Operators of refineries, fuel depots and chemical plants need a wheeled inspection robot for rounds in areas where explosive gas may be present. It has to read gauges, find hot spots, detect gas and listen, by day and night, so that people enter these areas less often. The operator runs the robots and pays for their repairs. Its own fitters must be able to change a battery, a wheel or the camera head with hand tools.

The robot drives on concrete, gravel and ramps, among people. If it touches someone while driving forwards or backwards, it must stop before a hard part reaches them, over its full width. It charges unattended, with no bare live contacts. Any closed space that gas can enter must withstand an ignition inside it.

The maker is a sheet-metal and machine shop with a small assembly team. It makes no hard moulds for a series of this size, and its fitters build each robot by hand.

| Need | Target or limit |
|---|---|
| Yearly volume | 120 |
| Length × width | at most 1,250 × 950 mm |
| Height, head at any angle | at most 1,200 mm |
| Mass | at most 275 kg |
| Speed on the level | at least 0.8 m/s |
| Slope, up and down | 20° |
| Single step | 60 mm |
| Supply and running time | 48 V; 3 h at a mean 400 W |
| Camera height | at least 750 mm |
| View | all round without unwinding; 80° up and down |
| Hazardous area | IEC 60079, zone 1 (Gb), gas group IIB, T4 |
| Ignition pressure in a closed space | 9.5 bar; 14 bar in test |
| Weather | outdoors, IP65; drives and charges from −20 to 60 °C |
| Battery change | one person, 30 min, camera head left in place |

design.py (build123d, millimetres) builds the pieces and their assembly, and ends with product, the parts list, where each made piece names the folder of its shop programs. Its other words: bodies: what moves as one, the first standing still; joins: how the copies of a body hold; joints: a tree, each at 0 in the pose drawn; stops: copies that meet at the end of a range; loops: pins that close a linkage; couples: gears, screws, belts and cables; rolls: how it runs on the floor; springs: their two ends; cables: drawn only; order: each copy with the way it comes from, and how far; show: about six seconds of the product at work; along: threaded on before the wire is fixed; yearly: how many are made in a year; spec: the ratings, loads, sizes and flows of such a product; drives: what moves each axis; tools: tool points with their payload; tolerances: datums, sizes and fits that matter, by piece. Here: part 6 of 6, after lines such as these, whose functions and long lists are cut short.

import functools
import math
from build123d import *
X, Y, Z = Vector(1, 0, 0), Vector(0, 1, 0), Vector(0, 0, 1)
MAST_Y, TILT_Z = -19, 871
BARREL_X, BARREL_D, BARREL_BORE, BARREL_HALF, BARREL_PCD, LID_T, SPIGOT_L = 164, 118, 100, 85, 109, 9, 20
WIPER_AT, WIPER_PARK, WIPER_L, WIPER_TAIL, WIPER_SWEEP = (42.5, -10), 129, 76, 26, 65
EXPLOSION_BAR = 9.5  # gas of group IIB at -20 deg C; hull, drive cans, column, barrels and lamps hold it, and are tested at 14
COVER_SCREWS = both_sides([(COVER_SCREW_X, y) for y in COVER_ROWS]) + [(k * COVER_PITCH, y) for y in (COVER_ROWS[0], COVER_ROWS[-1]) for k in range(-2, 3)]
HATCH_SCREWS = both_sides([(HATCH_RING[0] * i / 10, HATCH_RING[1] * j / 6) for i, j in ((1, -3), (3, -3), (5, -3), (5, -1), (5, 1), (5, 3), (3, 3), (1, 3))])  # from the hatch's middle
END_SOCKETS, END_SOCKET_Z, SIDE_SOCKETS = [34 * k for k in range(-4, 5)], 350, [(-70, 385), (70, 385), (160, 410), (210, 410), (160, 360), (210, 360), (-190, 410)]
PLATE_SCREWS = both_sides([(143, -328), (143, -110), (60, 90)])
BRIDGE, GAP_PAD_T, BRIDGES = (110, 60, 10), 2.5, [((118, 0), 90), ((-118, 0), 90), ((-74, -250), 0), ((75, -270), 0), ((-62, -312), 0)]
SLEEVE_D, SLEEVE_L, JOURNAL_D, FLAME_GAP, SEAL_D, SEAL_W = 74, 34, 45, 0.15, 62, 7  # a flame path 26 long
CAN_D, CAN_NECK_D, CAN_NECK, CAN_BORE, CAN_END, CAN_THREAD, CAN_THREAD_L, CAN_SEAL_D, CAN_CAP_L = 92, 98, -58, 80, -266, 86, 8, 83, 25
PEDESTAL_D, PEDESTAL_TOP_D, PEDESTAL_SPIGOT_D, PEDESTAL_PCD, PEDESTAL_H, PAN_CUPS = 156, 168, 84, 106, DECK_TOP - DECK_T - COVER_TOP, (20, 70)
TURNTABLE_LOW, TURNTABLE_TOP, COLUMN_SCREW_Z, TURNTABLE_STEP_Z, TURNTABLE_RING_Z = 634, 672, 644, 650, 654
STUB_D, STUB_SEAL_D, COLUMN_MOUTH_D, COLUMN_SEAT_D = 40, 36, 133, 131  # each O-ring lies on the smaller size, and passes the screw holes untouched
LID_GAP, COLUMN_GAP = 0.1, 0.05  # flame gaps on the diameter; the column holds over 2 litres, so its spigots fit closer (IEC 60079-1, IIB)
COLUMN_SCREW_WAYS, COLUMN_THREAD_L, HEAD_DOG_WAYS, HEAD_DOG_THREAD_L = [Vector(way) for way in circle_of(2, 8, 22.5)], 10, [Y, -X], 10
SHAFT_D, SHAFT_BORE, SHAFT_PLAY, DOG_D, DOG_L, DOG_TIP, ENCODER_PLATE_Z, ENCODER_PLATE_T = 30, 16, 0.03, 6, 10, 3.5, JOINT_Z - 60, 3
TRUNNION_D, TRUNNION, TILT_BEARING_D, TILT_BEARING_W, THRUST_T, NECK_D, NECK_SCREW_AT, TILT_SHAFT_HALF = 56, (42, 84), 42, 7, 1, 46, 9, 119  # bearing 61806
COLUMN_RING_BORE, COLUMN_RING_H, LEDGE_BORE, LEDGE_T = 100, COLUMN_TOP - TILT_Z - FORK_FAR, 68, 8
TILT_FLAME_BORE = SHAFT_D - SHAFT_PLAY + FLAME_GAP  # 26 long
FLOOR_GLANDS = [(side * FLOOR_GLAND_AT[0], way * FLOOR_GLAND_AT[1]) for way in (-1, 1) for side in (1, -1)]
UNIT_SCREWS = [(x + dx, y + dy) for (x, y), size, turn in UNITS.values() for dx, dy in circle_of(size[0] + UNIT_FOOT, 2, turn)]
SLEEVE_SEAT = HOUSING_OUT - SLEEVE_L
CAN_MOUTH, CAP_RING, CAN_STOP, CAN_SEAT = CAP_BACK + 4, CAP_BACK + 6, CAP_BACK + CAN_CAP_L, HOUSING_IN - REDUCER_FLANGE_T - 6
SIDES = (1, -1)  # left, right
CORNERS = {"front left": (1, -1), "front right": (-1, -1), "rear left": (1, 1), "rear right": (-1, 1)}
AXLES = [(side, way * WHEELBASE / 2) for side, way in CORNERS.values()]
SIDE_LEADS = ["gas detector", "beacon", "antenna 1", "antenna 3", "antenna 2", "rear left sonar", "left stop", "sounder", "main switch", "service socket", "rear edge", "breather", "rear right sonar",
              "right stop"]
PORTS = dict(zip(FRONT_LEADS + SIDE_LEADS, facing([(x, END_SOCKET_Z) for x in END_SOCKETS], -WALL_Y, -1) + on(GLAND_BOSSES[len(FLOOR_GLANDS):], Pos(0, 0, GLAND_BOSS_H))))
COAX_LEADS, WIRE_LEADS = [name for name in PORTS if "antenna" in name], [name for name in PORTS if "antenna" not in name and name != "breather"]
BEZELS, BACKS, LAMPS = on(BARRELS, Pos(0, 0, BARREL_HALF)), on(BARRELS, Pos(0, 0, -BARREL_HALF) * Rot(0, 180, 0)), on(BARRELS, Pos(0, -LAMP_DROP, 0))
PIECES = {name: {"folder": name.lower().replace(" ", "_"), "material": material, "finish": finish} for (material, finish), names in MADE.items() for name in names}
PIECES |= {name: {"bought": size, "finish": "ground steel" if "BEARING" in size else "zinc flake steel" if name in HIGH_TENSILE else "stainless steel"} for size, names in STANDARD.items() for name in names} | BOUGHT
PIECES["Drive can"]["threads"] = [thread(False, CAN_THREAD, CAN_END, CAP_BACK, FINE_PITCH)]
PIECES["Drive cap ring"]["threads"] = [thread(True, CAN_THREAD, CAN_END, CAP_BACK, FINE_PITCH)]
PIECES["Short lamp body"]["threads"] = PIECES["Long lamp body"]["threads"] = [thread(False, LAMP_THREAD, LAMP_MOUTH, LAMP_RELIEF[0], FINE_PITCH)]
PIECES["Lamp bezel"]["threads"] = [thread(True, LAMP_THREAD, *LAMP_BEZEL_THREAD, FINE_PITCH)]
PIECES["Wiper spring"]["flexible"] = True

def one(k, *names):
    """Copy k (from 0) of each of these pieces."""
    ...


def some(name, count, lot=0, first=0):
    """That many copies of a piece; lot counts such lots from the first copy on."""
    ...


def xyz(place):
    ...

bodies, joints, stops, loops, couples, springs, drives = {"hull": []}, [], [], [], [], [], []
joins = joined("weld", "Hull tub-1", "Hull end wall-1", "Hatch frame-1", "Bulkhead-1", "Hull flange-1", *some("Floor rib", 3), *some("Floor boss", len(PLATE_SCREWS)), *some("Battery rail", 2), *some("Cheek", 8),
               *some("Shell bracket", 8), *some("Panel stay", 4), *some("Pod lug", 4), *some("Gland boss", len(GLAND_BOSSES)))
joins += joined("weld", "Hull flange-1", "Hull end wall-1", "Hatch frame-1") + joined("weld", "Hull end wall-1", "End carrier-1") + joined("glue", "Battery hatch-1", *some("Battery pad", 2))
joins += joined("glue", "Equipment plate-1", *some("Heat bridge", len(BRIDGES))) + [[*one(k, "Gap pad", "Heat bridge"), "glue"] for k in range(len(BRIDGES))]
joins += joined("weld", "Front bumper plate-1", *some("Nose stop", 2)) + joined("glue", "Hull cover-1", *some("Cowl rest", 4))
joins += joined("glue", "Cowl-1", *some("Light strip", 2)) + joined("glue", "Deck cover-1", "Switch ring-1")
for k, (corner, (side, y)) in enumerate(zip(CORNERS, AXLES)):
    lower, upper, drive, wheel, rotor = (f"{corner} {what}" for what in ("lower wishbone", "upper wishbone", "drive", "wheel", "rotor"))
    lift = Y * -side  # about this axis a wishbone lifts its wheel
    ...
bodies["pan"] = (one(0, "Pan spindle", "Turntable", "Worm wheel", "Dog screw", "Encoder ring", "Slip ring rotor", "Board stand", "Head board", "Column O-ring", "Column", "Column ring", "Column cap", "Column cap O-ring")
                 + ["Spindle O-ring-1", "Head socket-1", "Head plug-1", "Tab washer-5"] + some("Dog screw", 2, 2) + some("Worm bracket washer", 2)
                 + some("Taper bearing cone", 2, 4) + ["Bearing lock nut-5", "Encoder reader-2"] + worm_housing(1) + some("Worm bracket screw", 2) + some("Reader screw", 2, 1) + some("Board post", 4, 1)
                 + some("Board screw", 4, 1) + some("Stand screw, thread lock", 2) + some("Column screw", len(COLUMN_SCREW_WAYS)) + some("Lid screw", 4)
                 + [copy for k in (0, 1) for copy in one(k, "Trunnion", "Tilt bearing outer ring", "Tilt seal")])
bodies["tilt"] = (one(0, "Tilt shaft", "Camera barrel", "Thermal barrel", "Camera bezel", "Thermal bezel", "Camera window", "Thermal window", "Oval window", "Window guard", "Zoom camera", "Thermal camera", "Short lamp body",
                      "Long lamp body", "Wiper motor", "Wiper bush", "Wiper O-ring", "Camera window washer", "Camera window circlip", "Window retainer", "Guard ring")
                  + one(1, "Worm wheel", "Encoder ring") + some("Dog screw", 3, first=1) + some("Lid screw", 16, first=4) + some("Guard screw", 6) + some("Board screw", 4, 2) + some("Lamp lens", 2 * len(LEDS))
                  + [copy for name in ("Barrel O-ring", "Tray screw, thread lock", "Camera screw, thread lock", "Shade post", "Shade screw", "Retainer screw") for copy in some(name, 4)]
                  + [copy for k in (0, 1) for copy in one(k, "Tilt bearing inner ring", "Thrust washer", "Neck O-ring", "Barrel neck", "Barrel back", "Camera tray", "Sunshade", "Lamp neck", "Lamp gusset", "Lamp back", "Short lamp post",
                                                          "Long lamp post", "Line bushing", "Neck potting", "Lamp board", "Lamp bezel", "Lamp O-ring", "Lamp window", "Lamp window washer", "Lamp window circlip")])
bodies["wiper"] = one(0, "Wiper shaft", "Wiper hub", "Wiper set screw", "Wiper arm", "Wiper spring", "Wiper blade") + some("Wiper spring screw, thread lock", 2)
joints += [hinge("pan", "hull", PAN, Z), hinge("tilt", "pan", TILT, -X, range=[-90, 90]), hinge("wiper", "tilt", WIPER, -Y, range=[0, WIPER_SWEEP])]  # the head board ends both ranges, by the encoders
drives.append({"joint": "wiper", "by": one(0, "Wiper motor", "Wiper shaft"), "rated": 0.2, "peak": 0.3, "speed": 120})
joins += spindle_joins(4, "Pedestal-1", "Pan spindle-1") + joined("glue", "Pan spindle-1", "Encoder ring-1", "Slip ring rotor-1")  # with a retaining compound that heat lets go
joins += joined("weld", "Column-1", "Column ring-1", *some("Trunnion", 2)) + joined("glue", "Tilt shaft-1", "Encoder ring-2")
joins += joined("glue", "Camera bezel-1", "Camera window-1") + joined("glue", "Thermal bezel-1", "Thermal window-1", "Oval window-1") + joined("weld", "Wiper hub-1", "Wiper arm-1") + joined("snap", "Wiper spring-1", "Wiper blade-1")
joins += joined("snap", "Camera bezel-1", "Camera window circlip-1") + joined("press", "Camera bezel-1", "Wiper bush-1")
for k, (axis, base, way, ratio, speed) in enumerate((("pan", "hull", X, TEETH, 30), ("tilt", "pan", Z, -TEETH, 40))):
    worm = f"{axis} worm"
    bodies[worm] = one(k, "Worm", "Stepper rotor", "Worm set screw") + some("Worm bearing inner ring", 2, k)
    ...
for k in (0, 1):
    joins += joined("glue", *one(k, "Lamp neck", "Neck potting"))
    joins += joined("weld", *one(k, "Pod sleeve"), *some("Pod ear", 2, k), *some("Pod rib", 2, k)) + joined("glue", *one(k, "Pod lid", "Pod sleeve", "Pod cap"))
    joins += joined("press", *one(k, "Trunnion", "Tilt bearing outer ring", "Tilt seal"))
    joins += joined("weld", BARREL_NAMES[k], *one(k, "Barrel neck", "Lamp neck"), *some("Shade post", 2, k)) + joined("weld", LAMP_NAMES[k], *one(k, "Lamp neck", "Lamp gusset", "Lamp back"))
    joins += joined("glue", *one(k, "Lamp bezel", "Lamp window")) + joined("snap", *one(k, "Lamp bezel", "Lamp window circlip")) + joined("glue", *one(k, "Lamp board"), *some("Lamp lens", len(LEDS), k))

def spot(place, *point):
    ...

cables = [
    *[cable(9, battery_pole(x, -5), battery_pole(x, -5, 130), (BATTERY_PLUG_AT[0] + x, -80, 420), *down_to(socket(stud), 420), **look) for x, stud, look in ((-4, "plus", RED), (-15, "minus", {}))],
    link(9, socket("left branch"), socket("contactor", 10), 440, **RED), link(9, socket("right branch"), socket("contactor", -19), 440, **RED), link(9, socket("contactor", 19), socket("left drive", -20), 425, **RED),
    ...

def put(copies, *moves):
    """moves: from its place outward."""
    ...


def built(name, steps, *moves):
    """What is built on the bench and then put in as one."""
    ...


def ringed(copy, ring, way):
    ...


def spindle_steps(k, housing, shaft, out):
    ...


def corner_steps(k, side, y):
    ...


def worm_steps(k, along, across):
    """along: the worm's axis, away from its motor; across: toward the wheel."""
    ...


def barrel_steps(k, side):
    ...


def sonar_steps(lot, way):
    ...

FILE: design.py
def plugged(kind, *names, below=False):
    """The sockets (kind 0) or plugs (1) of these leads, each along its axis; under the shell a hand brings them up from below, past their neighbours."""
    steps = {}
    for name in names:
        pieces, leads = (("Antenna socket", "Antenna plug"), COAX_LEADS) if name in COAX_LEADS else (("Hull socket", "Lead plug"), WIRE_LEADS)
        way = [spot(PORTS[name], 0, 0, 16) - PORTS[name].position, *[*PAST_NEIGHBOURS.get(name, ()), Z * -220] * below]
        steps.setdefault(tuple(tuple(xyz(move)) for move in way), []).extend(one(leads.index(name), pieces[kind]))
    return [put(copies, *map(Vector, way)) for way, copies in steps.items()]


PAST_NEIGHBOURS = {"left sonar": (Z * -40, X * -40), "right sonar": (Z * -40, X * 40), "antenna 1": (Y * 25,), "antenna 3": (Y * -25,)}
UNIT_NAMES = [*some("Servo driver", 2), *some("Brake resistor", 2),
              *one(0, "Computer", "Converter", "Router", "Safety relay", "Contactor", "Inertial sensor", "Pan driver", "Edge barrier", "Antenna isolator", "Circuit breaker")]

order = [put("Hull tub-1"), put(["Hull end wall-1", "Bulkhead-1"], Z * 200), put(some("Floor boss", len(PLATE_SCREWS)) + some("Battery rail", 2), Z * 200), put("Hatch frame-1", Y * 30), put("Hull flange-1", Z * 30),
         put(some("Floor rib", 3) + some("Gland boss", len(FLOOR_GLANDS)), Z * -40), put("End carrier-1", Y * -50)]
for k, side in enumerate(SIDES):
    bosses = some("Gland boss", len(SIDE_SOCKETS), k, len(FLOOR_GLANDS))
    order += [put(bosses, X * side * 100), put(some("Cheek", 2, k) + some("Cheek", 2, k + 2) + some("Shell bracket", 4, k) + some("Panel stay", 2, k) + some("Pod lug", 2, k), X * side * 100)]
order += [*plugged(0, *WIRE_LEADS, *COAX_LEADS), put("Breather-1", X * -30), put(some("Drive cable gland", 4), Z * -30)]  # the welded hull has now been machined, tested under pressure and painted
order += built("electronics", [put("Equipment plate-1"), put(some("Heat bridge", len(BRIDGES)), Z * -20), put(some("Gap pad", len(BRIDGES)), Z * -20), put(UNIT_NAMES, Z * 30),
                               put(some("Unit screw, thread lock", len(UNIT_SCREWS)), Z * 80), put(some("Board post", 4), Z * 30), put("Distribution board-1", Z * 80), put(some("Board screw", 4), Z * 80)], Z * 200)
order += [put(some("Floor washer", len(PLATE_SCREWS)), Z * 200), put(some("Floor screw", len(PLATE_SCREWS)), Z * 200), put("Battery socket-1", Y * 300),
          put(some("Unit screw, thread lock", 2, 1, len(UNIT_SCREWS)), Y * 300)]
for k, (side, y) in enumerate(AXLES):
    order += corner_steps(k, side, y)
order += built("pan drive", [
    *spindle_steps(4, "Pedestal-1", [put("Pan spindle-1", Z * 220)], Z), put("Head socket-1", Z * 40), *built("cover", ringed("Hull cover-1", "Pedestal O-ring-1", Z), Z * -90),
    put(some("Pedestal screw", 6), Z * -50), put("Worm wheel-1", Z * -60),
    put("Dog screw-1", Y * -30), put("Encoder ring-1", Z * -20), *built("pan worm", worm_steps(0, X, -Y), Y * 40), put(some("Pan bracket screw", 2), Z * -60), put(some("Encoder post", 2), Z * -20),
    *built("encoder plate", [put("Encoder plate-1"), put("Encoder reader-1", Z * 20), put(some("Reader screw", 2), Z * 30), put(one(0, "Slip ring", "Slip ring rotor"), Z * -30), put(some("Slip ring screw", 3), Z * -40)], Z * -30),
    put(some("Encoder plate screw, thread lock", 2), Z * -20)], Z * 120)
order.insert(-2, put("Cover seal-1", Z * 20))
order += [put(some("Cover washer", len(COVER_SCREWS)), Z * 20), put(some("Cover screw", len(COVER_SCREWS)), Z * 40),
          put(some("Cowl post", 4) + some("Cowl rest", 4) + some("Lidar spacer", 3), Z * 20), put(some("Cowl washer", 4), Z * 20),
          *built("lidar", [put(one(0, "Lidar base", "Lidar window", "Lidar lid")), put("Lidar plate-1", Z * -20), put(some("Lidar screw", 3), Z * -20)], Z * 30), put(some("Lidar plate screw", 3), Z * 100),
          put("Earthing strap-1", Y * -10), put("Strap screw-1", Y * -30)]
for k, (end, way) in enumerate((("Front", -Y), ("Rear", Y))):
    plate = [put(f"{end} bumper plate-1"), *[put(some("Nose stop", 2), Z * 20)] * (k == 0)]
    order += built(f"{end.lower()} bumper", [*plate, put(f"{end} safety edge-1", Z * -30), put(some("Edge screw", 3, k), Z * -40)], way * 100)
    order += [put(some("Bumper washer", 4, k), way * 20, Z * 20, way * 200), put(some("Bumper screw", 4, k), way * 40)]
for k, (side, unit) in enumerate(zip(SIDES, ("Gas detector-1", "Sounder-1"))):
    out = X * side
    order += built(f"pod {k + 1}", [put(one(k, "Pod sleeve")), put(one(2 * k, "Pod rib"), Z * -180), put(one(2 * k + 1, "Pod rib"), Z * 150), put(some("Pod ear", 2, k), out * -20), put(unit, out * 22, Z * -320),
                                    put(some("Pod unit screw", 2, k), out * -80), put(one(k, "Pod lid"), Z * 30), put(one(k, "Pod cap"), Z * 20)], out * 100)
    order += [put(some("Pod screw", 4, k)[2:], Z * -300), put(some("Pod screw", 4, k)[:2], Z * -170), *plugged(1, SIDE_LEADS[k * len(SIDE_SOCKETS)])]
    order += [put(one(k, "Front side panel"), Y * -14, out * 100), put(one(k, "Rear side panel"), Y * 14, out * 100), put(some("Panel screw", 4, k), out * 20)]
order += [put("Battery-1", Y * 450), *built("hatch", [put("Battery hatch-1"), put("Hatch seal-1", Y * -20), put(some("Battery pad", 2), Y * -20)], Y * 60),
          put(some("Hatch washer", len(HATCH_SCREWS)), Y * 20), put(some("Hatch screw", len(HATCH_SCREWS)), Y * 40), put(some("Tail post", 4), Y * 20),
          *built("tail", [put("Tail-1"), *sonar_steps(1, Y), put("Service socket-1", Y * 50), put("Button nut-3", Y * -40)], Y * 100), put(some("Panel screw", 4, 2), Y * 20),
          *plugged(1, "rear left sonar", "rear right sonar", "service socket", "rear edge", "main switch")]
order += [put("Charging receiver-1", Y * -20), put(some("Unit screw, thread lock", 2, first=len(UNIT_SCREWS)), Y * -50), put(one(0, "Emergency stop button", "Stop button lock"), Y * -50),
          put("Button nut-1", Y * 40, Z * 120), *plugged(1, "front edge", "lidar", "charger", "stop button"), put([*some("Nose spacer", 4), "Grommet-1"], Y * -20),
          *built("nose", [put("Nose-1"), *sonar_steps(0, -Y), put(some("Sensor nut", 2, 4), Y * -40), put(["Twin ultrasonic sensor-1", *some("Twin transducer", 2)], Y * -30), put("Stem nut-5", Y * 30)], Y * -120),
          put(some("Nose screw", 4), Y * -60), *plugged(1, "left sonar", "right sonar", "twin sonar", below=True),
          *built("cowl", [put("Cowl-1"), put([*some("Antenna", 3), *one(0, "Beacon base", "Beacon dome"), *some("Light strip", 2)], Z * 30), put("Antenna plate-1", Z * -30), put(some("Stem nut", 4), Z * -30),
                          put(some("Emergency stop button", 2, first=1) + some("Stop button lock", 2, first=1), Z * 50), put(some("Button nut", 2, first=3), Z * -40)], Z * 260),
          put(some("Cowl washer", 4, 1), Z * 20), put(some("Cowl screw", 4), Z * 20), *plugged(1, "left strip", "right strip", "beacon", "left stop", "right stop", *COAX_LEADS, below=True),
          *built("deck", [put("Deck cover-1"), put("Switch ring-1", Z * 20), put("Main switch-1", Z * 50), put("Button nut-2", Z * -60)], Z * 200),
          put("Mast ring-1", Z * 50), put(some("Mast ring screw", 4), Z * 40), put("Spindle O-ring-1", Z * 30), put("Head plug-1", Z * 30)]
head = [put("Column-1"), put("Column ring-1", Z * 50), *[put(one(k, "Trunnion"), X * side * 40) for k, side in enumerate(SIDES)]]
for k, side in enumerate(SIDES):  # the trunnions have now been faced and bored in line
    head += [put(one(k, "Tilt bearing outer ring", "Tilt bearing inner ring"), X * side * 30), put(one(k, "Tilt seal"), X * side * 20)]
head += [*built("tilt worm", [*worm_steps(1, Z, Y), put("Encoder reader-2", X * 30), put(some("Reader screw", 2, 1), X * 30)], Z * -280), put(some("Worm bracket washer", 2), Z * 50),
         put(some("Worm bracket screw", 2), Z * 50), put("Worm wheel-2", Y * 16, Z * -280), put("Encoder ring-2", Z * -280), put("Tilt shaft-1", X * 220), put("Dog screw-2", Z * 80),
         *[put(one(k, "Line bushing"), X * side * 20) for k, side in enumerate(SIDES)],  # their cores are drawn into the column while it is open
         *built("column cap", ringed("Column cap-1", "Column cap O-ring-1", -Z), Z * 30), put(some("Lid screw", 4), Z * 20)]
head += built("turntable", [*ringed("Turntable-1", "Column O-ring-1", Z), put("Board stand-1", Z * 20), put(some("Stand screw, thread lock", 2), Z * 120), put(some("Board post", 4, 1), X * -30),
                            put("Head board-1", X * -60), put(some("Board screw", 4, 1), X * -60)], Z * -150)
head += [put(copy, way * 20) for copy, way in zip(some("Column screw", len(COLUMN_SCREW_WAYS)), COLUMN_SCREW_WAYS)]
for k, side in enumerate(SIDES):
    head += barrel_steps(k, side)
order += built("head", head, Z * 60) + [put(copy, way * 80) for copy, way in zip(some("Dog screw", 2, 2), HEAD_DOG_WAYS)]
for k, (side, _) in enumerate(AXLES):
    out = X * side
    order += built(f"wheel {k + 1}", [put(one(k, "Rim")), put(one(k, "Tyre"), out * 100)], out * 100) + [put(some("Wheel bolt", 6, k), out * 50), put(one(k, "Hub cap"), out * 20), put(some("Hub cap screw", 6, k), out * 30)]

# Flame paths, each by a point on its skin: at their limits the gaps stay within 0.2, and at the column's two ends within 0.15.
FLAME_PATHS = {"Trunnion": ("H7", TILT_FLAME_BORE, TRUNNION[0] + 10), "Tilt shaft": ("h7", SHAFT_D - SHAFT_PLAY, TRUNNION[0] + 10), "Flame sleeve": ("H7", JOURNAL_D + FLAME_GAP, 10),
               "Axle": ("h7", JOURNAL_D, SLEEVE_SEAT + 10), "Pan spindle": ("h7", JOURNAL_D, PEDESTAL_H - SLEEVE_L + 10), "Drive cap": ("h7", CAN_SEAL_D - 0.1, CAN_STOP - 10),
               "Column": ("H7", COLUMN_SEAT_D, TURNTABLE_TOP - TILT_Z - 10), "Turntable": ("h7", COLUMN_SEAT_D - COLUMN_GAP, TURNTABLE_TOP - TURNTABLE_LOW - 10),
               "Column ring": ("H7", COLUMN_RING_BORE, -10), "Column cap": ("h7", COLUMN_RING_BORE - COLUMN_GAP, -10)}

product = {
    "name": "Explosion-proof wheeled inspection robot",
    "yearly": 120,
    "pieces": PIECES,
    "bodies": bodies,
    "joins": joins,
    "joints": joints,
    "stops": stops,
    "loops": loops,
    "couples": couples,
    "springs": springs,
    "drives": drives,
    "tools": [{"on": "Camera window-1", "at": xyz(BEZELS[0] * Pos(0, 0, LID_T)), "payload_kg": 0}],  # it carries nothing but its own cameras
    "rolls": {"along": xyz(-Y), "wheels": [[f"{corner} wheel", f"Tyre-{k + 1}"] for k, corner in enumerate(CORNERS)]},
    "tolerances": {name: {"general": "ISO 2768-mK", "features": [{"at": [0, d / 2, z], "size": band}]} for name, (band, d, z) in FLAME_PATHS.items()},
    "cables": cables,
    "order": order,
    "show": [{"move": {"roll": 700}, "seconds": 2}, {"move": {"pan": 70, "tilt": 35}, "seconds": 1.5}, {"light": True, "seconds": 0.5}, {"move": {"wiper": WIPER_SWEEP}, "seconds": 0.5},
             {"move": {"wiper": 0, "pan": -110, "tilt": -25}, "seconds": 2}, {"move": {"roll": 0, "pan": 0, "tilt": 0}, "seconds": 2}],
    "spec": {"grams": 275000, "volts": 48, "watts": 400, "ip": 65, "run_hours": 3, "use": "outdoor", "celsius": [-20, 60],
             "loads": [{"in": copy, "bar": EXPLOSION_BAR} for copy in ("Hull tub-1", "Drive can-1", "Column-1", "Camera barrel-1", "Short lamp body-1")]},
}
